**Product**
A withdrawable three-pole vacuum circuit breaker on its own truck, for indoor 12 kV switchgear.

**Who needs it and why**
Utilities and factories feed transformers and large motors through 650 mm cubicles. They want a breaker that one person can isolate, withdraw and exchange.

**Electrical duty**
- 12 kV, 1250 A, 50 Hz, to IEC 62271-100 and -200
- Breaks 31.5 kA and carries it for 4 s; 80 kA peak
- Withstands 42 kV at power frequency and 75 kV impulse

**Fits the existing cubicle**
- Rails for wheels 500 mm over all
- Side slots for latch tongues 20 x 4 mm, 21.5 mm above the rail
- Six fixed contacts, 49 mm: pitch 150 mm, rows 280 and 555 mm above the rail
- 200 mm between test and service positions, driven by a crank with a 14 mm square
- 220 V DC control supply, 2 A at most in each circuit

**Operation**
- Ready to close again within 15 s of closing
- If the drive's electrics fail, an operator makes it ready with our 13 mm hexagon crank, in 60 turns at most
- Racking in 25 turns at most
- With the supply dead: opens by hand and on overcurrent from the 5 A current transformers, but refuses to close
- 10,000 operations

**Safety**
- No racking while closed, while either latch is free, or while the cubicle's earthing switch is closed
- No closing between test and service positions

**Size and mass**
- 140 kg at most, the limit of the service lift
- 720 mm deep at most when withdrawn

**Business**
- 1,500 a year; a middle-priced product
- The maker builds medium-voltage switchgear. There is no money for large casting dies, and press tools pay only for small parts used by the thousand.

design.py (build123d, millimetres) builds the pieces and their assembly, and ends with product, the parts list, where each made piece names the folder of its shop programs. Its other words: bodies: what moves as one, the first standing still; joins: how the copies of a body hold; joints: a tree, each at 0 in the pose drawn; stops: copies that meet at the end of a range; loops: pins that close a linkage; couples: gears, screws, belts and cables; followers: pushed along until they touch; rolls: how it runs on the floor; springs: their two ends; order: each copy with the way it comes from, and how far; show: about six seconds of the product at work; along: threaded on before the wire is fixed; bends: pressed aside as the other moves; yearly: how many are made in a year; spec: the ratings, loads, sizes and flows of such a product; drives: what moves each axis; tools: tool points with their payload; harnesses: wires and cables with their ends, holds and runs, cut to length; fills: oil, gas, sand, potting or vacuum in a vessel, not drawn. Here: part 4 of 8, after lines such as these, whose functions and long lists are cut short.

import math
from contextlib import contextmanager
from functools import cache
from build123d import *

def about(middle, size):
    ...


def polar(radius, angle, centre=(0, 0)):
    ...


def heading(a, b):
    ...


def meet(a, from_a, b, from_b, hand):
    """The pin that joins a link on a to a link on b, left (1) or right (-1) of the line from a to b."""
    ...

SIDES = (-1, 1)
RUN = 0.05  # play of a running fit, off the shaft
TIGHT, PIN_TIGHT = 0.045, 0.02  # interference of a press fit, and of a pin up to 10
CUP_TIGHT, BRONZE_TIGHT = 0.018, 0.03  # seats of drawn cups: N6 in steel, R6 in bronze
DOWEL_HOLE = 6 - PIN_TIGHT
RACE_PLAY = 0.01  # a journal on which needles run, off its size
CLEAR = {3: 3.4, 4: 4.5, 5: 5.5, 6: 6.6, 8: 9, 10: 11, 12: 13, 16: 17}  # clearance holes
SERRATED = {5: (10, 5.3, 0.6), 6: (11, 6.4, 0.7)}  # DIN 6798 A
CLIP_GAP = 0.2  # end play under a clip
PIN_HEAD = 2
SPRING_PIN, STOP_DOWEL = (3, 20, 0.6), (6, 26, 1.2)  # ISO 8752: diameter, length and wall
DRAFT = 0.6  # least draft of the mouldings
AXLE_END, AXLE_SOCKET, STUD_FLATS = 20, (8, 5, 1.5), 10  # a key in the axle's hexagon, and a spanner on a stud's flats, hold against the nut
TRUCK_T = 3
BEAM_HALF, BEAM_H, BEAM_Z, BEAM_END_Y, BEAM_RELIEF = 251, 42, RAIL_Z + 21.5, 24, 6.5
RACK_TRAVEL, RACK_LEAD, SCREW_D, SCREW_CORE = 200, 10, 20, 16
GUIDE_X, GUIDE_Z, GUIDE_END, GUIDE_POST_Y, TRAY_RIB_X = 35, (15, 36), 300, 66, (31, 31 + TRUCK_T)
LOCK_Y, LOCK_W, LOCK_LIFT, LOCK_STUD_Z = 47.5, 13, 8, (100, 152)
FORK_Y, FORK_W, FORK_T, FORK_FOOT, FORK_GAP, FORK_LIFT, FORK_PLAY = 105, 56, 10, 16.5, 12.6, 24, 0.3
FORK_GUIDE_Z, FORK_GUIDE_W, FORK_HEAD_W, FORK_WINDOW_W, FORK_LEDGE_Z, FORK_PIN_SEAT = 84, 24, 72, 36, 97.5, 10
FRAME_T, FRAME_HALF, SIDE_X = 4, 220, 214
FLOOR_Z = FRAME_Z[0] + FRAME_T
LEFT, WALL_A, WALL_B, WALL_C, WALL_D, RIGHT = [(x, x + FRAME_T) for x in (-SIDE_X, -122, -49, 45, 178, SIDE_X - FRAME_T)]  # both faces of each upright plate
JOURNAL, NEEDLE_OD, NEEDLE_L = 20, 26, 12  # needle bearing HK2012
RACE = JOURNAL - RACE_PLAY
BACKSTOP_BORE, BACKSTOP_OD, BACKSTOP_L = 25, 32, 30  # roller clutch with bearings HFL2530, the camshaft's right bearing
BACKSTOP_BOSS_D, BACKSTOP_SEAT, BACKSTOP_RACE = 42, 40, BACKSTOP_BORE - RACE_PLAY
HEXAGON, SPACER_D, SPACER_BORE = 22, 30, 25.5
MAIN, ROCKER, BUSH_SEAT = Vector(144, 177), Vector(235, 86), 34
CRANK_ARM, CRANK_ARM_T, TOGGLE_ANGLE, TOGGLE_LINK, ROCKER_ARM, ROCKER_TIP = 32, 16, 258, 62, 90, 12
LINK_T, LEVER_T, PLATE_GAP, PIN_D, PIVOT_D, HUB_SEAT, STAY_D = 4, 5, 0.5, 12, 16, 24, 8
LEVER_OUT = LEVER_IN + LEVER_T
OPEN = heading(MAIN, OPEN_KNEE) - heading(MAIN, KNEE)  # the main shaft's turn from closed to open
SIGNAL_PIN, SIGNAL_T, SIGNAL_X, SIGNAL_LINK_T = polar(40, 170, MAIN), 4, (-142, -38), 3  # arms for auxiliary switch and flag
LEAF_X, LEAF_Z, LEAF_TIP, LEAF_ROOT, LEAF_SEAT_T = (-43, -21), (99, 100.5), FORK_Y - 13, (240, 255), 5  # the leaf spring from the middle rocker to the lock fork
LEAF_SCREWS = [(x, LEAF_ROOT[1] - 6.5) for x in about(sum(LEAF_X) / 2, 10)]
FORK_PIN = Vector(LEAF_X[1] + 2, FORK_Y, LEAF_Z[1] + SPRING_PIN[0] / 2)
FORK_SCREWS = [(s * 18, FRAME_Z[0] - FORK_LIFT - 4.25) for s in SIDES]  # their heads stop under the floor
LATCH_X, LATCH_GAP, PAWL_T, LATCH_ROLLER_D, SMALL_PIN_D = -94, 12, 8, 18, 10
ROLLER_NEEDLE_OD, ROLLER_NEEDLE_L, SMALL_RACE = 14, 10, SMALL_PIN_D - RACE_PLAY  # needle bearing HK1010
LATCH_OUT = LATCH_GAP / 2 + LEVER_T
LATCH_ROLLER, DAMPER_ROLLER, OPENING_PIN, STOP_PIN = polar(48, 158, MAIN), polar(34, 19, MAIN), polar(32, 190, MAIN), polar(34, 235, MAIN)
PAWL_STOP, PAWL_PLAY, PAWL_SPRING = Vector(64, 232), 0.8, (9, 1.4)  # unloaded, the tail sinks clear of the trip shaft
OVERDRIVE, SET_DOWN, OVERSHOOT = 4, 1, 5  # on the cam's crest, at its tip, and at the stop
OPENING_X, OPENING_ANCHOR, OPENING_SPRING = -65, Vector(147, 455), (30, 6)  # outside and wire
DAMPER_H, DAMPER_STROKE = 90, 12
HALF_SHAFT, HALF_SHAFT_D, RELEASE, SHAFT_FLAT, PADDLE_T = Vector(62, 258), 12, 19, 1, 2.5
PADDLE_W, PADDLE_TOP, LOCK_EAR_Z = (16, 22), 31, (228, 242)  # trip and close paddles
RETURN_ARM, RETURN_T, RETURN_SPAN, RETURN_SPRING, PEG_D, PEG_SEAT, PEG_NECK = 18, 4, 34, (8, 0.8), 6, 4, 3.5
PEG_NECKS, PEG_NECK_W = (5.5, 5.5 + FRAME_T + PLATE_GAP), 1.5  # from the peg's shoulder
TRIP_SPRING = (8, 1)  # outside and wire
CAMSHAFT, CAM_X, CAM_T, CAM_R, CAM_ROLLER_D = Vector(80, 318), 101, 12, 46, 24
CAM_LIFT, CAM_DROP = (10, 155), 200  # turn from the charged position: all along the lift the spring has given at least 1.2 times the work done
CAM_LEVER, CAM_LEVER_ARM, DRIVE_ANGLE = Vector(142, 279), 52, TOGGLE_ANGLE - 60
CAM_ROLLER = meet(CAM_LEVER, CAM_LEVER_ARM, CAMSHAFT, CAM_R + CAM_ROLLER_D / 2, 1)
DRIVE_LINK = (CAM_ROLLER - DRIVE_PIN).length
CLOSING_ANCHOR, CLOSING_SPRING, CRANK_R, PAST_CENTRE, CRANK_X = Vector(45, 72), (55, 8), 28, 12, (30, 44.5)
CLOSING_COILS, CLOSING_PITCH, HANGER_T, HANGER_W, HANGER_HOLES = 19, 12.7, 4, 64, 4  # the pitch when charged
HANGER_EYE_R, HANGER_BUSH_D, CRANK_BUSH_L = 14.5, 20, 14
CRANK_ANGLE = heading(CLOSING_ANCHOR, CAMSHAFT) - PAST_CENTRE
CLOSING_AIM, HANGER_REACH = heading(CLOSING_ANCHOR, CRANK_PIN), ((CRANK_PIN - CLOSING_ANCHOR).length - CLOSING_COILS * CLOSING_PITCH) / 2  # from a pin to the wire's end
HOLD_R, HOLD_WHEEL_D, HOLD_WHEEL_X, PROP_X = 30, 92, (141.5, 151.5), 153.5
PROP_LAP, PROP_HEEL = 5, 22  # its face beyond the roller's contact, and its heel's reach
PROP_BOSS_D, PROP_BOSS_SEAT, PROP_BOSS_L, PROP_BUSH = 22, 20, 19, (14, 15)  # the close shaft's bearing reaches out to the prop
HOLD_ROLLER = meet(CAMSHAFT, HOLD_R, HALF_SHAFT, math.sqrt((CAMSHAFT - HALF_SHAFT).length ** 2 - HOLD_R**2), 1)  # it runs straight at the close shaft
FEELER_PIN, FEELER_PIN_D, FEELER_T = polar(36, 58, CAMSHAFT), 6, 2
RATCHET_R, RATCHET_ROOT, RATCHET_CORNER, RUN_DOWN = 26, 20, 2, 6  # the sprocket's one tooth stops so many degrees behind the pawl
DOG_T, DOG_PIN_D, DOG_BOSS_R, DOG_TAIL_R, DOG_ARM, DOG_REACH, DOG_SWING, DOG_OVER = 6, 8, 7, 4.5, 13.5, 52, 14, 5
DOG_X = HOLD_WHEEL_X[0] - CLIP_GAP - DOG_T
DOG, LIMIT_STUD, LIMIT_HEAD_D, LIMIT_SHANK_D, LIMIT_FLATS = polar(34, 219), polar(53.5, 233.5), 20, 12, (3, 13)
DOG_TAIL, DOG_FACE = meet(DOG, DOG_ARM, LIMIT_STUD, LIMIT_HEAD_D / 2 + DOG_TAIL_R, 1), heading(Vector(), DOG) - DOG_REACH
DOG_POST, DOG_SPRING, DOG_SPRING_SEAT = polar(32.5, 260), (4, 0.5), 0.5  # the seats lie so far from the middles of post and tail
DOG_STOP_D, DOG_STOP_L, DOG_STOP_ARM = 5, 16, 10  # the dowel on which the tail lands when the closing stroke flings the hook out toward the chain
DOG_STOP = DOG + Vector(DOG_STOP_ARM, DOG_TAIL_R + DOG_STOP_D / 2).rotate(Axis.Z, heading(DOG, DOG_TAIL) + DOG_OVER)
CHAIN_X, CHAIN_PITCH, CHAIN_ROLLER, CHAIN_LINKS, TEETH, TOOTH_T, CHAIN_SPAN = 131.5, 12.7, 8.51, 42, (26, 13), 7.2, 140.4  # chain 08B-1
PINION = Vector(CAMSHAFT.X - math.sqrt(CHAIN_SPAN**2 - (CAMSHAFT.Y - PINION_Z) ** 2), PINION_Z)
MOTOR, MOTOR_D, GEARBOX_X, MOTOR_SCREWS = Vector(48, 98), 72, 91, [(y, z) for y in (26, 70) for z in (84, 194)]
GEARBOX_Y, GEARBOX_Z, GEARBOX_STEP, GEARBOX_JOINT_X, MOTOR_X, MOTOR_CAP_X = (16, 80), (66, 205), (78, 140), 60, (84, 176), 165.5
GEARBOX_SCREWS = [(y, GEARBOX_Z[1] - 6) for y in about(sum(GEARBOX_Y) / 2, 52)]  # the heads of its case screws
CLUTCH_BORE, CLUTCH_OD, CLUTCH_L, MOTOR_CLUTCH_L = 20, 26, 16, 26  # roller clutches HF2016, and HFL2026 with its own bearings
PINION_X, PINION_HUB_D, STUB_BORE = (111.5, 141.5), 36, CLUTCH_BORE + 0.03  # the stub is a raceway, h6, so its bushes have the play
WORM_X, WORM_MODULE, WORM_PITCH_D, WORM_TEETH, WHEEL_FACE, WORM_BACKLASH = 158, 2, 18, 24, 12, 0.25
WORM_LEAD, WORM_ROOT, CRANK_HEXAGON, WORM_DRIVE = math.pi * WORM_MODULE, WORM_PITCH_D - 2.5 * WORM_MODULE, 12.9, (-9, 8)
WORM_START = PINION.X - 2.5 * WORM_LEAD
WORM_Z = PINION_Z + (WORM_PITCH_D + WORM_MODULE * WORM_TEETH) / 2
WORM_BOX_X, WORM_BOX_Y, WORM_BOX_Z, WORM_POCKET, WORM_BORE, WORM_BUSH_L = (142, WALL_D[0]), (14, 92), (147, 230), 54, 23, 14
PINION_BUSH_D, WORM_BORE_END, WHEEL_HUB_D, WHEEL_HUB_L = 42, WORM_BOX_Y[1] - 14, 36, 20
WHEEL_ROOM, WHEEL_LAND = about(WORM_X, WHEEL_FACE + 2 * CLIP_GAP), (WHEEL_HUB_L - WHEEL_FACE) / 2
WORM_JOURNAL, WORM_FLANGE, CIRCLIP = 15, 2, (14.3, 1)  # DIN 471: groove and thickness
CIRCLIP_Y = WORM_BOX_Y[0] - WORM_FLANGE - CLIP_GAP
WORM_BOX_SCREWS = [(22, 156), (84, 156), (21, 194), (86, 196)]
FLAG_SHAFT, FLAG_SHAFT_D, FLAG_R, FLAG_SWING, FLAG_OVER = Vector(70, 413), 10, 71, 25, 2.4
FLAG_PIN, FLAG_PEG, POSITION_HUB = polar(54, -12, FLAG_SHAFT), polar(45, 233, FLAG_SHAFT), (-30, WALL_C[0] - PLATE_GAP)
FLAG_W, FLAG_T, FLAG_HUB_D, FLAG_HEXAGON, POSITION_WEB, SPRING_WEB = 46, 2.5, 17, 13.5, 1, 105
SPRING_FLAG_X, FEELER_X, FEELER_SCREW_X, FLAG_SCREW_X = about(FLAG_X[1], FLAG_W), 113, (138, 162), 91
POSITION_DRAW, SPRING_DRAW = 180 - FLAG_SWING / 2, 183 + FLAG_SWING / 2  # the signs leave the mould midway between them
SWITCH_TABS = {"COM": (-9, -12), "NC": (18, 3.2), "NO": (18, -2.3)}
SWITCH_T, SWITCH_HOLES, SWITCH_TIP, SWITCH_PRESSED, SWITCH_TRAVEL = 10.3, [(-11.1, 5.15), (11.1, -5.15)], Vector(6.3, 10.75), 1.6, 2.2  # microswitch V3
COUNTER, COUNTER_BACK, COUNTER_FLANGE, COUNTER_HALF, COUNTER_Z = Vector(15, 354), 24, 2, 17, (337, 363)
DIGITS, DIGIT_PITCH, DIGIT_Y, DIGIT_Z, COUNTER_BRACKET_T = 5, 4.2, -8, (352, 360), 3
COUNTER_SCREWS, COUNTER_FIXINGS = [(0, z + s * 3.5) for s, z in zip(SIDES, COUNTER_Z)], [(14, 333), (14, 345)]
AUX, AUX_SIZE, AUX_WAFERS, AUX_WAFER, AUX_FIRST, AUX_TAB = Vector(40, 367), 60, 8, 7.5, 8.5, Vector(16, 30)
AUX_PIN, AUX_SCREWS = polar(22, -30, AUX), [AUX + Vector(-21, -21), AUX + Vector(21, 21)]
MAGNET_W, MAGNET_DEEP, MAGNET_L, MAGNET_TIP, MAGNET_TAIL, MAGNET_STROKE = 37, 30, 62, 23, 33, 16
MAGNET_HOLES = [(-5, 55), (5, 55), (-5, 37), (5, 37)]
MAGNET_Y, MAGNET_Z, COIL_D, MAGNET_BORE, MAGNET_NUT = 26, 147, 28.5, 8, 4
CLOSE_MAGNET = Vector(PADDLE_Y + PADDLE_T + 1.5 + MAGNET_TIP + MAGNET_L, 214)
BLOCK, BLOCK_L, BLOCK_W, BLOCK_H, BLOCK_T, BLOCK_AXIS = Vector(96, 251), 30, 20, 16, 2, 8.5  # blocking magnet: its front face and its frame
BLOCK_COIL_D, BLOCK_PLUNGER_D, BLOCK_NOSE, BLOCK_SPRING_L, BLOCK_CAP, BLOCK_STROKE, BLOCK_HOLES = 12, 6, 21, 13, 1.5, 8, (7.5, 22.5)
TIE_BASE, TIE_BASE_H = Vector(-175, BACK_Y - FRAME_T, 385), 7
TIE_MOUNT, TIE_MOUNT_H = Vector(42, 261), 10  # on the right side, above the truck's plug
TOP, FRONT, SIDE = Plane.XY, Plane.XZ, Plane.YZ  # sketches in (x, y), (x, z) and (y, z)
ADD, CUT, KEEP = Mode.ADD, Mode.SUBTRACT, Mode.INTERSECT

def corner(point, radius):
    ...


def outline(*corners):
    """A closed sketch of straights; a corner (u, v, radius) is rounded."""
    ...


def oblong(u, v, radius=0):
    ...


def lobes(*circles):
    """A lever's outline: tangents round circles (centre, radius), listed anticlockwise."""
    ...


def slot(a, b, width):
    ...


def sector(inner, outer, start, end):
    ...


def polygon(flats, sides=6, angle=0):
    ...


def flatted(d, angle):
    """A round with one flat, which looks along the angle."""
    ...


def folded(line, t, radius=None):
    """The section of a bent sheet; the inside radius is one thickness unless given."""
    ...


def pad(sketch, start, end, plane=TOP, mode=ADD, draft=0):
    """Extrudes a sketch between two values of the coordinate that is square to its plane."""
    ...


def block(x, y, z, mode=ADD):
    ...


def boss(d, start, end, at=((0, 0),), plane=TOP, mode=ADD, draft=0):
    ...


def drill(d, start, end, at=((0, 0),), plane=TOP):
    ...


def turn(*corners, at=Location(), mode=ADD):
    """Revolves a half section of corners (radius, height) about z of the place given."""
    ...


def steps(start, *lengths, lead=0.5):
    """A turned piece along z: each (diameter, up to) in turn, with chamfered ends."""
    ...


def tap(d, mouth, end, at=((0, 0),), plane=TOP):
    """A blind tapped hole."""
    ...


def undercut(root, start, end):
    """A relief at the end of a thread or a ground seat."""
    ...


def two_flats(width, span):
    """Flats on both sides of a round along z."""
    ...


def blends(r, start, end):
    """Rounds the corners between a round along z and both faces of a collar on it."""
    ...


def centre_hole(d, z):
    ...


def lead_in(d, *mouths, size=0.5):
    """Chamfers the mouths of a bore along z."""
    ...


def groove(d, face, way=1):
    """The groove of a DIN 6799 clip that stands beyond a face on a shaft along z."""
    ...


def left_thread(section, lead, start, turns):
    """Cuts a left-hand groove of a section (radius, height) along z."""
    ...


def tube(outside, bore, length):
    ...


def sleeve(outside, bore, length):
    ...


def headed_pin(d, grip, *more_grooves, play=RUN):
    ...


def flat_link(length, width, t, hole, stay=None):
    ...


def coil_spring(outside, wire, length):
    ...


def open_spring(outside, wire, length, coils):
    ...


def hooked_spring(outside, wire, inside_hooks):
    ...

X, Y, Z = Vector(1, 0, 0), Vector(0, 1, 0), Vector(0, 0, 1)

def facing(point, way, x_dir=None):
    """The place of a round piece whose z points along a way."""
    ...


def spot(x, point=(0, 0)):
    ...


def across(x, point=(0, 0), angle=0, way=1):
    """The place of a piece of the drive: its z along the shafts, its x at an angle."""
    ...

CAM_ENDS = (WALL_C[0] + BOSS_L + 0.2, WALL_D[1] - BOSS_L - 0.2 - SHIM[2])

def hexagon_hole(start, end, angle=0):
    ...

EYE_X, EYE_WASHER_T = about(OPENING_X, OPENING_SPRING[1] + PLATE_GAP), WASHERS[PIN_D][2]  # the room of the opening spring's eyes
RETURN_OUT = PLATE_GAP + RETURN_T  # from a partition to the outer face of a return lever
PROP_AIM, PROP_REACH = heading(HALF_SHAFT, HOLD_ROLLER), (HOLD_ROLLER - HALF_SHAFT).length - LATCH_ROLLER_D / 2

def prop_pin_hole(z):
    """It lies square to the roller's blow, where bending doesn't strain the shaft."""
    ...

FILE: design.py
def prop_blank():
    reach, stud = PROP_REACH + 1, CAMSHAFT + LIMIT_STUD - HALF_SHAFT
    heel = heading(Vector(), stud) - math.degrees(math.asin(LIMIT_SHANK_D / 2 / stud.length)) - PROP_AIM
    back = [(reach, PROP_LAP), (reach - 4, PROP_LAP, 6), (30, 3.5, 30), (17, 7, 6), corner(polar(PROP_HEEL, heel - 13), 2), corner(polar(PROP_HEEL, heel), 1), corner(polar(11 / math.sin(math.radians(heel)), heel), 4)]
    with BuildPart() as blank:
        pad(Rot(0, 0, PROP_AIM) * outline((-11, -11, 9), (reach, -8), *back, (-11, 11, 9)), 0, PAWL_T)
        boss(2 * PROP_REACH, 0, PAWL_T, mode=KEEP)
        drill(HALF_SHAFT_D, 0, PAWL_T)
    return blank.part


def make_prop():  # holds the charged camshaft by its roller; its face is round about the shaft, so that it lets go without lifting the spring; its own heel sets where it rests
    blank = prop_blank()
    with BuildPart() as prop:
        add(blank)
        prop_pin_hole(PAWL_T / 2)
    return prop.part


def make_spring_pin(d, length, wall):  # free, it is 0.4 over its hole; drawn sprung together
    with BuildPart() as pin:
        steps(0, (d, length), lead=wall / 2)
        drill(d - 2 * wall, 0, length)
        block(about(0, 0.4), (0, d), (0, length), CUT)
    return pin.part


def make_prop_bush():
    return tube(PROP_BUSH[0], HALF_SHAFT_D, PROP_BUSH[1])


def return_lever(d, flat):
    with BuildPart() as lever:
        pad(lobes(((0, 0), 11), ((RETURN_ARM, 0), 6)), 0, RETURN_T)
        pad(flatted(d, flat), 0, RETURN_T, mode=CUT)
        drill(PEG_SEAT, 0, RETURN_T, [(RETURN_ARM, 0)])
    return lever.part


def make_return_lever():
    return return_lever(HALF_SHAFT_D, 180)


def make_flag_lever():
    return return_lever(FLAG_SHAFT_D, 90)


def make_spring_peg():  # a spring's eye lies in one of its two necks
    near, far = [about(z, PEG_NECK_W) for z in PEG_NECKS]
    with BuildPart() as peg:
        steps(-RETURN_T, (PEG_SEAT + PIN_TIGHT, 0), (PEG_D, near[0]), (PEG_NECK, near[1]), (PEG_D, far[0]), (PEG_NECK, far[1]), (PEG_D, far[1] + 1.2), lead=0.3)
    return peg.part


def make_return_spring():
    return hooked_spring(*RETURN_SPRING, RETURN_SPAN + PEG_NECK)


def make_trip_spring():  # turns the trip shaft back over the pawl's tail while the cam still holds the main shaft
    return hooked_spring(*TRIP_SPRING, RETURN_SPAN + PEG_NECK)


def make_pawl_spring():
    return hooked_spring(*PAWL_SPRING, RETURN_SPAN + PEG_NECK)


def make_spring_sleeve():  # keeps the opening spring's eye at the end of its pin
    return sleeve(18, PIN_D + 0.5, EYE_X[0] - EYE_WASHER_T - LATCH_X - LATCH_OUT)


def make_opening_spring():
    return hooked_spring(*OPENING_SPRING, (OPENING_ANCHOR - OPENING_PIN).length + (PIN_D + SMALL_PIN_D) / 2)


def make_damper_body():
    with BuildPart() as body:
        steps(0, (28, 12), (24, DAMPER_H))
        drill(10, 0, 16)
        drill(10, DAMPER_H - 30 - DAMPER_STROKE, DAMPER_H)
    return body.part


def make_damper_rod():
    lowest = polar((DAMPER_ROLLER - MAIN).length, heading(MAIN, DAMPER_ROLLER) + OPEN, MAIN).Y - LATCH_ROLLER_D / 2
    with BuildPart() as rod:
        steps(DAMPER_H - 30, (10 - RUN, lowest + DAMPER_STROKE - 0.3 - FLOOR_Z))
    return rod.part


def make_lock_fork():  # the leaf spring lies between its ledge and its pin; while the breaker is closed, its jaws cover the lead screw's flats from edge to edge
    half, head, jaw, throat = FORK_W / 2, FORK_HEAD_W / 2, FORK_GAP / 2, BEAM_Z + SCREW_D / 2 + 3
    shoulder, top = FORK_GUIDE_Z + FRAME_T / 2, FORK_PIN.Z + 6
    side = [(jaw, throat, 3), (jaw, FORK_FOOT, 1), (half, FORK_FOOT, 3), (half, shoulder, 0), (head, shoulder, 1), (head, top, 3)]
    with BuildPart() as fork:
        pad(outline(*side, *[(-x, z, r) for x, z, r in side[::-1]]), 0, FORK_T)
        pad(oblong(about(0, FORK_WINDOW_W), (FLOOR_Z, shoulder), 6), 0, FORK_T, mode=CUT)
        pad(oblong((LEAF_X[0], FORK_PIN.X), (FORK_LEDGE_Z, top + 2), 1), 0, FORK_T, mode=CUT)
        drill(SPRING_PIN[0], FORK_PIN.X, FORK_PIN.X + FORK_PIN_SEAT + 1, [(FORK_PIN.Z, FORK_T / 2)], SIDE)
        drill(5, 0, FORK_T, FORK_SCREWS)
    return fork.part


def make_fork_leaf():  # takes the lock fork along both ways; it gives at 35 N, so that neither a pinched fork nor a part-turned screw holds the rocker back
    outer, inner = LEAF_X
    with BuildPart() as leaf:
        pad(outline((-FORK_HEAD_W / 2, LEAF_TIP, 3), (inner, LEAF_TIP, 3), (inner, LEAF_ROOT[1], 2), (outer, LEAF_ROOT[1], 2), (outer, ROCKER.X - 50)), *LEAF_Z)
        drill(CLEAR[4], *LEAF_Z, LEAF_SCREWS)
    return leaf.part


def make_leaf_seat():
    with BuildPart() as seat:
        pad(oblong((LEAF_X[0], -LEVER_OUT), LEAF_ROOT), 0, LEAF_SEAT_T)
        drill(4, 0, LEAF_SEAT_T, LEAF_SCREWS)
    return seat.part


def make_leaf_clamp():
    with BuildPart() as clamp:
        pad(oblong(LEAF_X, LEAF_ROOT, 1), 0, TRUCK_T)
        drill(CLEAR[4], 0, TRUCK_T, LEAF_SCREWS)
    return clamp.part


def make_interlock_bar():  # between test and service position the truck's rail lifts it into the close paddle's way
    tip, top, half = GUIDE_Z[1] - LOCK_LIFT, LOCK_EAR_Z[0] - 1, LOCK_W / 2
    with BuildPart() as bar:
        pad(outline((-1.5, tip, 1.5), (1.5, tip, 1.5), (half, tip + 10), (half, top), (-half, top, 1), (-half, tip + 10)), 0, TRUCK_T)
        for z, width in zip(LOCK_STUD_Z, (7, 6.2)):  # the floor and the upper stud guide it, greased
            pad(slot((0, z - LOCK_LIFT), (0, z), width), 0, TRUCK_T, mode=CUT)
    return bar.part


def make_interlock_stud():
    face = WALL_C[0] - GUIDE_X
    with BuildPart() as stud:
        steps(-FRAME_T, (6 + PIN_TIGHT, 0), (10, face - TRUCK_T - 0.1), (6 - RUN, face + 3))
        groove(6, face)
    return stud.part


# ---------------------------------------------------------------- camshaft and closing spring
SPROCKET_HUB_X = CAM_X + CAM_T / 2 + 12


def make_camshaft():
    with BuildPart() as shaft:
        steps(CRANK_X[0], (RACE, CAM_ENDS[1]), (BACKSTOP_RACE, CAM_ENDS[1] + BACKSTOP_L + 3), lead=1)
        pad(polygon(HEXAGON), *CAM_ENDS)
        blends(RACE / 2, *CAM_ENDS)
        drill(DOWEL_HOLE, -JOURNAL, JOURNAL, [(0, sum(CRANK_X) / 2)], FRONT)
    return shaft.part


def make_backstop():
    return sleeve(BACKSTOP_OD, BACKSTOP_BORE + 0.03, BACKSTOP_L)


def cam_roller(main_turn):
    return meet(CAM_LEVER, CAM_LEVER_ARM, polar(CRANK_ARM, DRIVE_ANGLE + main_turn, MAIN), DRIVE_LINK, -1) - CAMSHAFT


def cam_pitch(turned):
    """The roller's centre as the cam sees it: the main shaft slows evenly over the lift, as the contact springs take their load."""
    left = (CAM_LIFT[1] - turned) / (CAM_LIFT[1] - CAM_LIFT[0])
    return cam_roller(OVERDRIVE + (OPEN - OVERDRIVE) * left**2).rotate(Axis.Z, turned)


def make_cam():  # beyond its crest it sinks slowly, and sets the main shaft down on the latch without a blow
    lift = [cam_pitch(a) + (cam_pitch(a + 0.1) - cam_pitch(a - 0.1)).normalized().rotate(Axis.Z, 90) * (CAM_ROLLER_D / 2 + RUN) for a in range(CAM_LIFT[0], CAM_LIFT[1] + 1, 5)]
    rest, drop = cam_pitch(CAM_LIFT[0]), heading(CAMSHAFT, CAM_ROLLER) + CAM_DROP
    foot, crest = rest - rest.normalized() * (CAM_ROLLER_D / 2 + RUN), lift[-1]
    tip = polar(cam_roller(SET_DOWN).length - CAM_ROLLER_D / 2 - RUN, drop)
    with BuildPart() as cam:
        with BuildSketch():
            with BuildLine():
                Spline(*lift)
                TangentArc(crest, tip, tangent=crest.rotate(Axis.Z, 90))
                Line(tip, polar(foot.length, drop))
                ThreePointArc(polar(foot.length, drop), foot.rotate(Axis.Z, -90), foot)
                TangentArc(foot, lift[0], tangent=foot.rotate(Axis.Z, 90))
            make_face()
        extrude(amount=CAM_T)
        fillet(cam.edges().filter_by(Axis.Z).sort_by_distance(polar(foot.length, drop))[0], 6)
        hexagon_hole(0, CAM_T, CRANK_ANGLE)
        drill(DOWEL_HOLE, 0, CAM_T, [FEELER_PIN - CAMSHAFT])
    return cam.part


def make_crank():
    t = CRANK_X[1] - CRANK_X[0]
    with BuildPart() as crank:
        pad(lobes(((0, 0), 18), ((CRANK_R, 0), 14)), 0, t)
        drill(JOURNAL, 0, t)
        drill(PIVOT_D, 0, t, [(CRANK_R, 0)])
        drill(DOWEL_HOLE, -20, 20, [(0, t / 2)], FRONT)
    return crank.part


def make_crank_pin():
    half = CRANK_BUSH_L / 2
    with BuildPart() as pin:
        steps(-half - 4, (PIVOT_D - RUN, half + CLIP_GAP), (22, CRANK_X[0]), (PIVOT_D + TIGHT, CRANK_X[1]))
        groove(PIVOT_D, -half, -1)
    return pin.part


def hanger_bush(bore, length):
    half = length / 2
    with BuildPart() as bush:
        steps(-half, (HANGER_BUSH_D + TIGHT, HANGER_T / 2), (HANGER_BUSH_D + 4, half))
        drill(bore, -half, half)
        lead_in(bore, -half, half, size=0.3)
    return bush.part


def make_crank_bush():
    return hanger_bush(PIVOT_D, CRANK_BUSH_L)


def make_anchor_bush():
    return hanger_bush(PIN_D, CRANK_ARM_T)


def make_spring_hanger():  # screwed onto the closing spring's end coils, which pass through its holes: it pulls on both sides of the coil, and the wire needs no bent eye
    outside, wire = CLOSING_SPRING
    r, half, rim = (outside - wire) / 2, HANGER_W / 2, CLOSING_PITCH - wire / 2 - PLATE_GAP
    holes = [(HANGER_REACH + CLOSING_PITCH * (k / 2 + 0.25), r * SIDES[k % 2]) for k in range(HANGER_HOLES)]
    ends = [((sum(u for u, _ in holes[-2:]) / 2 + rim - 4 + s * (half - 4) * CLOSING_PITCH / (4 * r), s * (half - 4)), 4) for s in SIDES]
    with BuildPart() as hanger:
        pad(lobes(((0, 0), HANGER_EYE_R), ((HANGER_REACH, 8 - half), 8), *ends, ((HANGER_REACH, half - 8), 8)), *about(0, HANGER_T))
        drill(HANGER_BUSH_D, *about(0, HANGER_T))
        drill(wire + PLATE_GAP, *about(0, HANGER_T), holes)
    return hanger.part


def make_closing_spring():  # 13.5 coils work between the hangers' rims: 30 N/mm, 2,090 N charged and 440 N with the crank at the bottom, 70 J, 615 MPa in shear
    outside, wire = CLOSING_SPRING
    return open_spring(outside, wire, CLOSING_COILS * CLOSING_PITCH + wire, CLOSING_COILS)


def make_holding_wheel():
    t, length = HOLD_WHEEL_X[1] - HOLD_WHEEL_X[0], CAM_ENDS[1] - HOLD_WHEEL_X[0]
    with BuildPart() as wheel:
        steps(0, (HOLD_WHEEL_D, t), (SPACER_D, length))
        hexagon_hole(0, length, CRANK_ANGLE)
        drill(SMALL_PIN_D - 1, 0, t, [HOLD_ROLLER - CAMSHAFT])
        drill(SMALL_PIN_D, 0, t, [DOG])
        drill(6, 0, t, [DOG_POST])
        drill(DOG_STOP_D - PIN_TIGHT, 0, t, [DOG_STOP])
    return wheel.part


def make_holding_pin():
    with BuildPart() as pin:
        steps(HOLD_WHEEL_X[0] - HOLD_WHEEL_X[1], (SMALL_PIN_D - 1 + PIN_TIGHT, 0), (SMALL_RACE, LATCH_GAP), (16, LATCH_GAP + 1.4))
    return pin.part


DOG_PUSH = (DOG_TAIL - DOG_POST).normalized()
DOG_SEATS = (DOG_POST + DOG_PUSH * DOG_SPRING_SEAT, DOG_TAIL - DOG_PUSH * DOG_SPRING_SEAT)


def spring_pocket(floor, way):
    turn((0, 0), (DOG_SPRING[0] / 2 + 0.1, 0), (DOG_SPRING[0] / 2 + 0.1, 6), (0, 6), at=facing(floor, way, Z), mode=CUT)


def make_drive_pawl():  # the sprocket's tooth draws it by its hook; past dead centre the limit stud wipes its trailing tail inward, and motor and crank run idle
    pivot, floor, throat = polar(DOG.length, DOG_REACH), RATCHET_ROOT + 0.2, RATCHET_R + 1.5
    hook = [(floor, 0, RATCHET_CORNER + 0.2), (floor + 0.5, -7, 2), (throat + 7, -8, 8), (throat + 8.5, 16, 20), polar(DOG_BOSS_R - 0.5, 60, pivot), polar(DOG_BOSS_R - 1, 180 + DOG_REACH, pivot), (throat, 11, 20), (throat, 0, 1.5)]
    lifted = Pos(DOG) * Rot(0, 0, DOG_FACE + DOG_SWING) * Pos(-pivot)
    with BuildPart() as pawl:
        boss(2 * DOG_BOSS_R, 0, DOG_T, [DOG])
        pad(slot(DOG, DOG_TAIL, 2 * DOG_TAIL_R), 0, DOG_T)
        pad(lifted * outline(*hook), 0, DOG_T)
        drill(DOG_PIN_D, 0, DOG_T, [DOG])
        spring_pocket(DOG_SEATS[1] + Z * (DOG_T / 2), -DOG_PUSH)
    return pawl.part


def make_drive_pawl_pin():
    with BuildPart() as pin:
        steps(HOLD_WHEEL_X[0] - HOLD_WHEEL_X[1], (SMALL_PIN_D + PIN_TIGHT, 0), (DOG_PIN_D - RUN, DOG_T), lead=0.3)
    return pin.part


def make_spring_post():
    with BuildPart() as post:
        steps(-8, (6 + PIN_TIGHT, 0), (8, DOG_T + CLIP_GAP), lead=0.3)
        spring_pocket(Vector(DOG_SPRING_SEAT, 0, CLIP_GAP + DOG_T / 2), X)
    return post.part


def make_drive_pawl_spring():
    return coil_spring(*DOG_SPRING, (DOG_SEATS[1] - DOG_SEATS[0]).length)


def make_limit_stud():  # its head lifts the drive pawl out, and the prop's heel rests on its shank
    reach = WALL_D[0] - DOG_X
    with BuildPart() as stud:
        steps(-13, (8, 0), (LIMIT_SHANK_D, reach - DOG_T + PLATE_GAP), (LIMIT_HEAD_D, reach - PLATE_GAP))
        undercut(6.4, -2, 0)
        two_flats(STUD_FLATS, LIMIT_FLATS)
    return stud.part


# ---------------------------------------------------------------- charging train


def pitch_radius(teeth):
    return CHAIN_PITCH / 2 / math.sin(math.pi / teeth)


def chain_pins():
    """From where the chain leaves the large sprocket, down the rear run and round."""
    large, small = map(pitch_radius, TEETH)
    lean, down = math.degrees(math.asin((large - small) / CHAIN_SPAN)), heading(CAMSHAFT, PINION)
    run, wrap = CHAIN_SPAN * math.cos(math.radians(lean)) / CHAIN_PITCH, TEETH[1] * (0.5 - lean / 180)
    rear, front = down + 90 - lean, down - 90 + lean
    pins = []
    for k in range(CHAIN_LINKS):
        if k < run:
            pins.append(polar(k * CHAIN_PITCH, rear - 90, polar(large, rear, CAMSHAFT)))
        elif k < run + wrap:
            pins.append(polar(small, rear - (k - run) * 360 / TEETH[1], PINION))
        elif k < 2 * run + wrap:
            pins.append(polar((k - run - wrap) * CHAIN_PITCH, front - 90, polar(small, front, PINION)))
        else:
            pins.append(polar(large, rear + (CHAIN_LINKS - k) * 360 / TEETH[0], CAMSHAFT))
    return pins


def make_chain():
    pins = chain_pins()
    with BuildPart() as chain:
        for first, (inner, outer) in enumerate(((3.9, 5.65), (5.65, 7.25))):
            with BuildSketch(mode=Mode.PRIVATE) as plates:
                for a, b in list(zip(pins, pins[1:] + pins[:1]))[first::2]:
                    with Locations((a + b) / 2):
                        SlotCenterToCenter((b - a).length, 11.8 - 1.4 * first, rotation=heading(a, b))
            for s in SIDES:
                pad(plates.sketch, s * inner, s * outer)
        boss(CHAIN_ROLLER, -3.9, 3.9, pins)
        boss(4.45, -8.5, 8.5, pins)
    return chain.part


def tooth_gap(teeth):
    seat, flank = CHAIN_ROLLER / 2 + 0.1, 25 + 90 / teeth
    apex = Vector(pitch_radius(teeth) - seat / math.sin(math.radians(flank)), 0)
    return outline(corner(apex, seat), polar(15, -flank, apex), polar(15, flank, apex))


SPROCKET_SEAT, PINION_SEAT = heading(CAMSHAFT, chain_pins()[0]), heading(PINION, min(chain_pins(), key=lambda p: p.Y))


def sprocket_teeth(teeth, first_seat):
    """A toothed disc for chain 08B-1, centred on z = 0."""
    r, half = pitch_radius(teeth), TOOTH_T / 2
    turn((0, -half), (r - 3, -half), (r + 2.7, 1.2 - half), (r + 2.7, half - 1.2), (r - 3, half), (0, half))
    gap = tooth_gap(teeth)
    with BuildSketch() as gaps:
        with PolarLocations(0, teeth, first_seat):
            add(gap)
    pad(gaps.sketch, -half, half, mode=CUT)


def sprocket_blank():
    hub = (SPROCKET_HUB_X - CHAIN_X, DOG_X + DOG_T - CHAIN_X)
    with BuildPart() as blank:
        sprocket_teeth(TEETH[0], SPROCKET_SEAT)
        boss(40, hub[0], 0)
        boss(2 * RATCHET_R, 0, hub[1])
        drill(SPACER_D, *hub)
    return blank.part


def ratchet_gap():
    return Rot(0, 0, DOG_FACE + RUN_DOWN) * outline((RATCHET_ROOT, 0, RATCHET_CORNER), (RATCHET_ROOT, -RATCHET_ROOT), (RATCHET_R + 3, -RATCHET_ROOT), (RATCHET_R + 3, 0))


def make_sprocket():  # runs free on its sleeve; the one tooth of its hub takes the drive pawl along
    blank = sprocket_blank()
    with BuildPart() as sprocket:
        add(blank)
        pad(ratchet_gap(), TOOTH_T / 2, HOLD_WHEEL_X[0] - CHAIN_X, mode=CUT)
    return sprocket.part


def make_sprocket_sleeve():
    start, collar = CAM_X + CAM_T / 2, SPROCKET_HUB_X - CLIP_GAP
    with BuildPart() as bush:
        steps(0, (SPACER_D - RUN, collar - 2 - start), (36, collar - start), (SPACER_D - RUN, HOLD_WHEEL_X[0] - start), lead=0.3)
        drill(SPACER_BORE, 0, HOLD_WHEEL_X[0] - start)
    return bush.part


def make_pinion():  # a clutch in its bore centres the motor's shaft and takes its drive, one on its stub takes the hand's
    start, shoulder = [x - CHAIN_X for x in PINION_X]
    hub, face = PINION_HUB_D / 2, TOOTH_T / 2
    with BuildPart() as pinion:
        sprocket_teeth(TEETH[1], PINION_SEAT)
        steps(start, (2 * hub, shoulder), (CLUTCH_BORE - RACE_PLAY, WORM_BOX_X[1] - 1 - CHAIN_X))
        blends(hub, -face, face)
        drill(CLUTCH_OD - CUP_TIGHT, start, start + MOTOR_CLUTCH_L + 0.5)
    return pinion.part


def make_clutch(length):
    return tube(CLUTCH_OD, CLUTCH_BORE + 0.02, length)


def make_motor_case():
    face, (step_x, step_z), (start, end), r, seam = WALL_C[1], GEARBOX_STEP, MOTOR_X, MOTOR_D / 2, 0.6
    with BuildPart() as case:
        pad(oblong(GEARBOX_Y, GEARBOX_Z, 7), face, step_x, SIDE)
        pad(oblong(GEARBOX_Y, (step_z, GEARBOX_Z[1]), 7), step_x, GEARBOX_X, SIDE)
        block((GEARBOX_JOINT_X, GEARBOX_JOINT_X + seam), (0, GEARBOX_Y[0] + seam), GEARBOX_Z, CUT)
        turn((0, step_x), (r - 5, step_x), (r - 5, start), (r, start), (r, MOTOR_CAP_X - 0.5), (r - seam, MOTOR_CAP_X), (r, MOTOR_CAP_X + 0.5), (r, end, 3), (0, end), at=across(0, MOTOR))
        for at in GEARBOX_SCREWS:
            boss(8.5, GEARBOX_X, GEARBOX_X + 5, [at], SIDE)
            pad(Pos(at) * polygon(4), GEARBOX_X + 2, GEARBOX_X + 5, SIDE, CUT)
        drill(6, face, face + 12, MOTOR_SCREWS, SIDE)
        drill(CLUTCH_BORE + RUN, GEARBOX_X - 25, GEARBOX_X, [PINION], SIDE)
    return case.part


def make_motor_shaft():
    with BuildPart() as shaft:
        steps(-25, (CLUTCH_BORE, PINION_X[0] + MOTOR_CLUTCH_L - GEARBOX_X))
    return shaft.part


def make_worm_box():
    axis = [(WORM_X, WORM_Z)]
    with BuildPart() as box:
        pad(oblong(WORM_BOX_Y, WORM_BOX_Z, 3), *WORM_BOX_X, SIDE)
        drill(WORM_POCKET, WHEEL_ROOM[0] - PLATE_GAP, WORM_BOX_X[1], [PINION], SIDE)
        drill(PINION_BUSH_D, *WORM_BOX_X, [PINION], SIDE)
        drill(WORM_BORE, WORM_BOX_Y[0], WORM_BORE_END, axis, FRONT)
        drill(10, *WORM_BOX_Y, axis, FRONT)
        tap(6, WORM_BOX_X[1], WORM_BOX_X[1] - 14, WORM_BOX_SCREWS, SIDE)
    return box.part


def make_pinion_bush():  # bears the pinion's stub, and one end of the worm wheel's hub
    length = WHEEL_ROOM[0] - WORM_BOX_X[0]
    with BuildPart() as bush:
        steps(0, (PINION_BUSH_D + TIGHT, length))
        drill(STUB_BORE, 0, length)
        drill(WHEEL_HUB_D, length - WHEEL_LAND, length)
    return bush.part


def make_worm_box_cover():  # the second bearing of stub and hub
    length = WORM_BOX_X[1] - WHEEL_ROOM[1]
    with BuildPart() as cover:
        steps(0, (PINION_BUSH_D, 5), (WORM_POCKET + TIGHT, length))
        drill(STUB_BORE, 0, length)
        drill(WHEEL_HUB_D, 0, WHEEL_LAND)
    return cover.part


def make_worm_bush():
    with BuildPart() as bush:
        steps(-WORM_FLANGE, (28, 0), (WORM_BORE + TIGHT, WORM_BUSH_L))
        drill(WORM_JOURNAL, -WORM_FLANGE, WORM_BUSH_L)
    return bush.part


def make_worm_circlip():
    inner, t = CIRCLIP[0] / 2, CIRCLIP[1]
    back, lug, wide, gap, hole = 2.2, 3.6, 3.4, 3.3, 1.7
    beside_gap = (gap + wide) / 2
    with BuildPart() as ring:
        with BuildSketch() as flat:
            with Locations((0, 0.2 * back)):
                Circle(inner + 0.8 * back)
            with Locations(*[(s * beside_gap, -0.6 * inner) for s in SIDES]):
                Rectangle(wide, inner + lug, align=(Align.CENTER, Align.MAX))
            Circle(inner + lug, mode=KEEP)
            Circle(inner, mode=CUT)
            Rectangle(gap, inner + 2 * lug, align=(Align.CENTER, Align.MAX), mode=CUT)
            fillet(flat.vertices(), 0.15 * back)
        extrude(amount=t)
        drill(hole, 0, t, [(s * beside_gap, -math.sqrt((inner + lug - hole) ** 2 - beside_gap**2)) for s in SIDES])
    return ring.part


def worm_blank():
    front, rear, neck = WORM_BOX_Y[0] + WORM_BUSH_L + 0.1, WORM_BORE_END - 0.1, WORM_ROOT - 0.4
    with BuildPart() as blank:
        steps(WORM_DRIVE[0], (WORM_JOURNAL - RUN, front), (20, front + 3), (neck, PINION.X - 12), (WORM_PITCH_D + 2 * WORM_MODULE, PINION.X + 12), (neck, rear - 2), (16, rear), (10 - RUN, WORM_BOX_Y[1] - 1))
        undercut(CIRCLIP[0], CIRCLIP_Y - CIRCLIP[1] - 0.1, CIRCLIP_Y)
        centre_hole(4, WORM_DRIVE[0])
    return blank.part


def make_worm():  # module 2, one start, left-hand; hexagon 13 for the charging crank
    r, slope = WORM_PITCH_D / 2, math.tan(math.radians(20))
    root, over = WORM_ROOT / 2, r + WORM_MODULE + 0.5
    narrow, wide = WORM_LEAD / 4 - (r - root) * slope, WORM_LEAD / 4 + (over - r) * slope
    blank = worm_blank()
    with BuildPart() as worm:
        add(blank)
        pad(polygon(20) - polygon(CRANK_HEXAGON), *WORM_DRIVE, mode=CUT)
        left_thread([(root, -narrow), (over, -wide), (over, wide), (root, narrow)], WORM_LEAD, WORM_START, 5)
    return worm.part


def worm_wheel_blank():
    with BuildPart() as blank:
        boss(WORM_MODULE * (WORM_TEETH + 2), *about(0, WHEEL_FACE))
        worm_wheel_hub()
    return blank.part

def worm_wheel_hub():  # runs in the box's two bearings, so that the clutch carries only torque
    boss(WHEEL_HUB_D - RUN, *about(0, WHEEL_HUB_L))
    drill(CLUTCH_OD - BRONZE_TIGHT, *about(0, WHEEL_HUB_L))


def make_worm_wheel():  # helical, to the worm's lead
    r, width, backlash = WORM_MODULE * WORM_TEETH / 2, WHEEL_FACE, WORM_BACKLASH
    base, root, tip = r * math.cos(math.radians(20)), r - 1.25 * WORM_MODULE, r + WORM_MODULE
    twist = -math.degrees(width * WORM_MODULE / WORM_PITCH_D / r)

    def involute(radius):
        angle = math.acos(base / max(radius, base))
        return math.degrees(math.tan(angle) - angle)

    def flank(radius, tooth, hand):
        half = 90 / WORM_TEETH - math.degrees(backlash / 2 / r) + involute(r) - involute(radius)
        return polar(radius, (tooth + 0.5) * 360 / WORM_TEETH + hand * half - twist / 2)

    with BuildPart() as wheel:
        with BuildSketch(Plane.XY.offset(-width / 2), mode=Mode.PRIVATE) as teeth:
            with BuildLine():
                for k in range(WORM_TEETH):
                    for hand in SIDES:
                        ThreePointArc(flank(base, k, hand), flank(r, k, hand), flank(tip, k, hand))
                    Line(flank(tip, k, -1), flank(tip, k, 1))
                    Polyline(flank(base, k, 1), flank(root, k, 1), flank(root, k + 1, -1), flank(base, k + 1, -1))
            make_face()
        add(Solid.extrude_linear_with_rotation(teeth.sketch.face(), (0, 0, -width / 2), (0, 0, width), twist))
        worm_wheel_hub()
    return wheel.part


# ---------------------------------------------------------------- flags, counter, switches, magnets and board
MAGNETS = [
    Pos(LEFT[1] + MAGNET_W / 2, MAGNET_Y, MAGNET_Z),  # overcurrent release
    Pos(WALL_A[0] - MAGNET_W / 2, MAGNET_Y, MAGNET_Z),  # overcurrent release
    Pos(WALL_B[0] - MAGNET_W / 2, MAGNET_Y, MAGNET_Z),  # trip
    facing(spot(WALL_C[1] + MAGNET_W / 2, CLOSE_MAGNET), -Y),  # close
]
FLAG_FLAT = FLAG_SHAFT_D / 2 - SHAFT_FLAT


def make_flag_shaft():
    r, end = FLAG_SHAFT_D / 2, WALL_D[1] + RETURN_OUT
    with BuildPart() as shaft:
        steps(WALL_B[0] - 3.5, (FLAG_SHAFT_D - RUN, end + 3.5))
        for face, way in ((WALL_B[0], -1), (POSITION_HUB[0], -1), (end, 1)):
            groove(FLAG_SHAFT_D, face, way)
        block((-r, r), (FLAG_FLAT, r), (FEELER_X - 1, WALL_D[0] - 0.5), CUT)
        block((-r, r), (FLAG_FLAT, r), (end - RETURN_T, end + 4), CUT)
        drill(4, -r, r, [(0, x) for x in (FLAG_SCREW_X, *FEELER_SCREW_X)], FRONT)
    return shaft.part


def flag_mark(sketch, angle, x, draw):
    """A sign that the flag is read by, sunk into its face."""
    extrude(Plane(polar(FLAG_R - 0.9, angle) + Z * x, Z, polar(1, angle)) * sketch, amount=2, dir=polar(1, draw), mode=CUT)


def position_flag_blank():
    web, (left, right) = POSITION_WEB, POSITION_HUB
    with BuildSketch() as ring:
        Circle(7)
        Circle(4.5, mode=CUT)
    with BuildPart() as flag:
        for face, hub in ((-FLAG_W / 2, left + SIGNAL_T), (FLAG_W / 2, right)):
            pad(sector(FLAG_R - FLAG_T, FLAG_R, 141, 194), web, face, draft=1)
            boss(FLAG_HUB_D, web, hub, draft=1)
        pad(outline(polar(7, 90), polar(FLAG_R - 1, 160), polar(FLAG_R - 1, 173), polar(FLAG_R - 1, 186), corner(polar(51, 240), 4), polar(7, 300)), web, web + FLAG_T)
        pad(polygon(FLAG_HEXAGON + 0.09), left + SIGNAL_T, left, draft=DRAFT)
        boss(4.4, web, 24, [FLAG_PEG - FLAG_SHAFT], draft=DRAFT)  # works the counter
        flag_mark(oblong((-1.5, 1.5), (-7.5, 7.5)), 180, 0, POSITION_DRAW)
        flag_mark(ring.sketch, 180 - FLAG_SWING, 0, POSITION_DRAW)
    return flag.part


def make_position_flag():
    with BuildPart() as flag:
        add(position_flag_blank())
        drill(FLAG_SHAFT_D + 0.2, *POSITION_HUB)
    return flag.part


def make_flag_crank():
    with BuildPart() as crank:
        pad(lobes(((0, 0), 12), (FLAG_PIN - FLAG_SHAFT, 7)), 0, SIGNAL_T)
        pad(polygon(FLAG_HEXAGON), 0, SIGNAL_T, mode=CUT)
        drill(6, 0, SIGNAL_T, [FLAG_PIN - FLAG_SHAFT])
    return crank.part


def spring_flag_blank():
    left, web = SPRING_FLAG_X[0], SPRING_WEB
    arrow = [(-4.5, -7), (4.5, -7), (4.5, 0), (7.5, 0), (0, 7), (-7.5, 0), (-4.5, 0)]
    with BuildPart() as flag:
        for face in SPRING_FLAG_X:
            pad(sector(FLAG_R - FLAG_T, FLAG_R, 169, 224), web, face, draft=0.8)
        pad(sector(7, FLAG_R - 1, 176, 216), web, web + FLAG_T)
        for end in (left, web + 4):
            boss(FLAG_HUB_D, web, end, draft=DRAFT)
        pad(oblong((-3.5, 3.5), (0, 9.08)), web, left, draft=DRAFT)  # seat of the screw's head
        flag_mark(outline(*arrow), 183, sum(SPRING_FLAG_X) / 2, SPRING_DRAW)
        flag_mark(Rot(0, 0, 180) * outline(*arrow), 183 + FLAG_SWING, sum(SPRING_FLAG_X) / 2, SPRING_DRAW)
    return flag.part


def make_spring_flag():
    with BuildPart() as flag:
        add(spring_flag_blank())
        drill(FLAG_SHAFT_D, *SPRING_FLAG_X)
        drill(4.2, 0, 10, [(0, FLAG_SCREW_X)], FRONT)
    return flag.part


def make_feeler():  # the cam's pin lifts its finger as the spring comes to full charge; its plate presses the switches
    pin, top = FEELER_PIN - FLAG_SHAFT, FLAG_FLAT + FEELER_T
    aim = heading(FLAG_SHAFT, FEELER_PIN) + math.degrees(math.asin(FEELER_PIN_D / 2 / pin.length))
    tip = polar(pin.length + 2, aim)
    with BuildPart() as feeler:
        pad(folded([(-80, FEELER_X + FEELER_T / 2), (top - FEELER_T / 2, FEELER_X + FEELER_T / 2), (top - FEELER_T / 2, WALL_D[0] - 1)], FEELER_T), -6, 50, SIDE)
        pad(outline((-6, top), (-6, FLAG_FLAT - 3), (7, FLAG_FLAT - 3), polar(7 / math.cos(math.radians(aim)), aim), corner(tip, 1), corner(polar(7, aim + 110, tip), 2), (15.5, -8), (15.5, top)), FEELER_X, WALL_D[0], mode=KEEP)
        block((-6, 7), (-10, top), (FEELER_X, FEELER_X + 6), CUT)
        drill(CLEAR[4], FLAG_FLAT, top, [(0, x) for x in FEELER_SCREW_X], FRONT)
    return feeler.part


def make_signal_pin():
    return headed_pin(6, SIGNAL_T + PLATE_GAP + SIGNAL_LINK_T)


def make_switch_link():
    return flat_link((AUX_PIN - SIGNAL_PIN).length, 13, SIGNAL_LINK_T, 6)


def make_flag_link():
    return flat_link((FLAG_PIN - SIGNAL_PIN).length, 13, SIGNAL_LINK_T, 6)


def make_counter_case():
    (low, high), half = COUNTER_Z, COUNTER_HALF
    with BuildPart() as case:
        pad(oblong((-half, half), COUNTER_Z, 2), DIGIT_Y - 1, COUNTER_BACK, FRONT)
        pad(outline((-half, low), (0, low - 8, 5), (half, low), (half, high), (0, high + 8, 5), (-half, high)), COUNTER_BACK - COUNTER_FLANGE, COUNTER_BACK, FRONT)
        for wheel in GridLocations(DIGIT_PITCH, 0, DIGITS, 1).local_locations:
            block(about(wheel.position.X, 3.4), (DIGIT_Y - 1, DIGIT_Y), DIGIT_Z, CUT)
        drill(CLEAR[3], COUNTER_BACK - COUNTER_FLANGE, COUNTER_BACK, COUNTER_SCREWS, FRONT)
        drill(4, 6, half, [COUNTER], SIDE)
    return case.part


def make_counter_lever():
    with BuildPart() as lever:
        boss(4 - RUN, 6, 20)
        pad(slot((0, 0), (51, 0), 8), 20, 21.5)
        pad(slot((30, 0), (60, 0), 4.2), 20, 21.5, mode=CUT)
    return lever.part


def make_counter_bracket():
    (low, high), half, sheet = COUNTER_Z, COUNTER_HALF, (COUNTER_BACK, COUNTER_BACK + COUNTER_BRACKET_T)
    x, y = WALL_C[0] - COUNTER_BRACKET_T / 2, sum(sheet) / 2
    with BuildPart() as bracket:
        pad(folded([(0, y), (x, y), (x, 8)], COUNTER_BRACKET_T), low - 10, COUNTER_FIXINGS[1][1] + 6)
        pad(outline((-half, low), (0, low - 10), (half, low), (half, high), (0, high + 9, 5), (-half, high)), *sheet, FRONT)
        drill(3, *sheet, COUNTER_SCREWS, FRONT)
        drill(CLEAR[4], *about(x, COUNTER_BRACKET_T), COUNTER_FIXINGS, SIDE)
    return bracket.part


def make_aux_switch_case():  # each wafer has a make contact in front and a break contact behind
    square, length = about(0, AUX_SIZE), 81
    with BuildPart() as case:
        boss(44, 0, length)
        pad(oblong(square, square, 5), 0, AUX_FIRST - 0.5)
        pad(oblong(square, square, 5), AUX_FIRST + AUX_WAFERS * AUX_WAFER + 0.5, length)
        for k in range(AUX_WAFERS):
            z = AUX_FIRST + (k + 0.5) * AUX_WAFER
            pad(oblong((-27, 27), (-24, 24), 4), *about(z, AUX_WAFER - 0.8))
            for s in SIDES:
                block(about(s * AUX_TAB.X, 6.3), about(0, 2 * AUX_TAB.Y + 8), about(z, 0.8))  # push-on tabs 6.3
        drill(8, 0, 30)
        drill(5, 0, 10, [p - AUX for p in AUX_SCREWS])
    return case.part


def make_aux_switch_rotor():
    crank = SIGNAL_X[0] - WALL_A[1]
    with BuildPart() as rotor:
        boss(8 - RUN, -38, 30)
        pad(lobes(((0, 0), 8), (AUX_PIN - AUX, 6.5)), crank, crank + SIGNAL_T)
        drill(6, crank, crank + SIGNAL_T, [AUX_PIN - AUX])
    return rotor.part


def make_microswitch_body():
    middle = SWITCH_T / 2
    with BuildPart() as body:
        pad(oblong(about(0, 27.8), about(0, 15.9), 1), 0, SWITCH_T)
        drill(3.1, 0, SWITCH_T, SWITCH_HOLES)
        drill(3.3, SWITCH_TIP.Y - 6 - SWITCH_TRAVEL, 8, [(SWITCH_TIP.X, middle)], FRONT)
        for tab, (x, y) in SWITCH_TABS.items():  # push-on tabs 4.8
            wide, high = (0.5, 8.4) if tab == "COM" else (8.4, 0.5)
            block(about(x, wide), about(y, high), about(middle, 4.8))
    return body.part


def make_microswitch_plunger():
    with BuildPart() as plunger:
        boss(3.2, SWITCH_TIP.Y - 6, SWITCH_TIP.Y, [(SWITCH_TIP.X, SWITCH_T / 2)], FRONT)
        fillet(plunger.edges().group_by(Axis.Y)[-1], 1)
    return plunger.part


def make_magnet_frame():
    with BuildPart() as frame:
        pad(oblong(about(0, MAGNET_W), (0, MAGNET_L), 3), *about(0, MAGNET_DEEP), FRONT)
        block(about(0, MAGNET_W - 6), about(0, MAGNET_DEEP), (3, MAGNET_L - 3), CUT)
        drill(MAGNET_BORE, 0, MAGNET_L)
        drill(4, -MAGNET_W, MAGNET_W, MAGNET_HOLES, SIDE)
    return frame.part


def make_magnet_coil():
    with BuildPart() as coil:
        boss(COIL_D, 3, MAGNET_L - 3)
        drill(MAGNET_BORE + 1, 0, MAGNET_L)
    return coil.part


def make_magnet_plunger():
    with BuildPart() as plunger:
        steps(-MAGNET_TAIL, (11, PIN_HEAD - MAGNET_TAIL), (MAGNET_BORE - 2 * RUN, MAGNET_L + 1))
        pad(polygon(9), MAGNET_L, MAGNET_L + MAGNET_NUT)
    return plunger.part


def make_magnet_tip():
    foot, top = MAGNET_L + MAGNET_NUT, MAGNET_L + MAGNET_TIP
    with BuildPart() as tip:
        turn((0, foot), (3.2, foot), (3.2, top, 3), (0, top))
    return tip.part


def make_magnet_spring():
    return open_spring(10.5, 0.8, MAGNET_TAIL - PIN_HEAD, 9)


def make_blocking_frame():
    base = -BLOCK_AXIS
    with BuildPart() as frame:
        pad(oblong((base, base + BLOCK_H), (0, BLOCK_L), 1), *about(0, BLOCK_W), FRONT)
        block((base + BLOCK_T, base + BLOCK_H), about(0, BLOCK_W), (BLOCK_T, BLOCK_L - BLOCK_T), CUT)
        drill(BLOCK_PLUNGER_D + 2 * RUN, 0, BLOCK_L)
        drill(3, base, base + BLOCK_T, [(0, z) for z in BLOCK_HOLES], SIDE)
    return frame.part


def make_blocking_coil():
    return tube(BLOCK_COIL_D, BLOCK_PLUNGER_D + 0.5, BLOCK_L - 2 * BLOCK_T)


def make_blocking_plunger():  # drawn in while the control supply is on; its cap then presses a switch
    d, collar = BLOCK_PLUNGER_D, BLOCK_PLUNGER_D + 4
    with BuildPart() as plunger:
        steps(-BLOCK_NOSE, (d, -BLOCK_SPRING_L - 1), (collar, -BLOCK_SPRING_L), (d, BLOCK_L), (collar, BLOCK_L + BLOCK_CAP), lead=0.3)
    return plunger.part


def make_blocking_spring():
    return open_spring(BLOCK_PLUNGER_D + 1.5, 0.4, BLOCK_SPRING_L, 7)


def make_grommet(hole, bore):  # push-in type, with a tapered nose
    r, low, high = hole / 2, -4, FRAME_T + 3
    with BuildPart() as grommet:
        turn((bore / 2, low), (r - 1, low), (r + 1, -1), (r + 1, 0), (r, 0), (r, FRAME_T), (r + 3, FRAME_T), (r + 3, high, 1.5), (bore / 2, high, 1))
    return grommet.part


def make_serrated_washer(d):  # its teeth cut through the paint, and bond what it clamps to earth
    outside, bore, t = SERRATED[d]
    with BuildPart() as washer:
        with BuildSketch():
            Circle(outside / 2)
            Circle(bore / 2, mode=CUT)
            with PolarLocations(outside / 2, 11):
                Rectangle(2.4, 0.5, mode=CUT)
        extrude(amount=t)
    return washer.part


def make_tie_base():
    with BuildPart() as base:
        pad(oblong(about(0, 28), about(0, 28), 2), 0, 2.5)
        block(about(0, 10), about(0, 10), (0, TIE_BASE_H))
        block(about(0, 10), about(0, 5.2), (2.5, TIE_BASE_H - 2), CUT)
    return base.part


def make_tie_mount():
    with BuildPart() as mount:
        pad(oblong(about(0, 14), about(0, 14), 2), 0, TIE_MOUNT_H)
        block(about(0, 14), about(0, 5.2), (TIE_MOUNT_H - 3, TIE_MOUNT_H - 1.2), CUT)
        drill(4, 0, 6)
    return mount.part
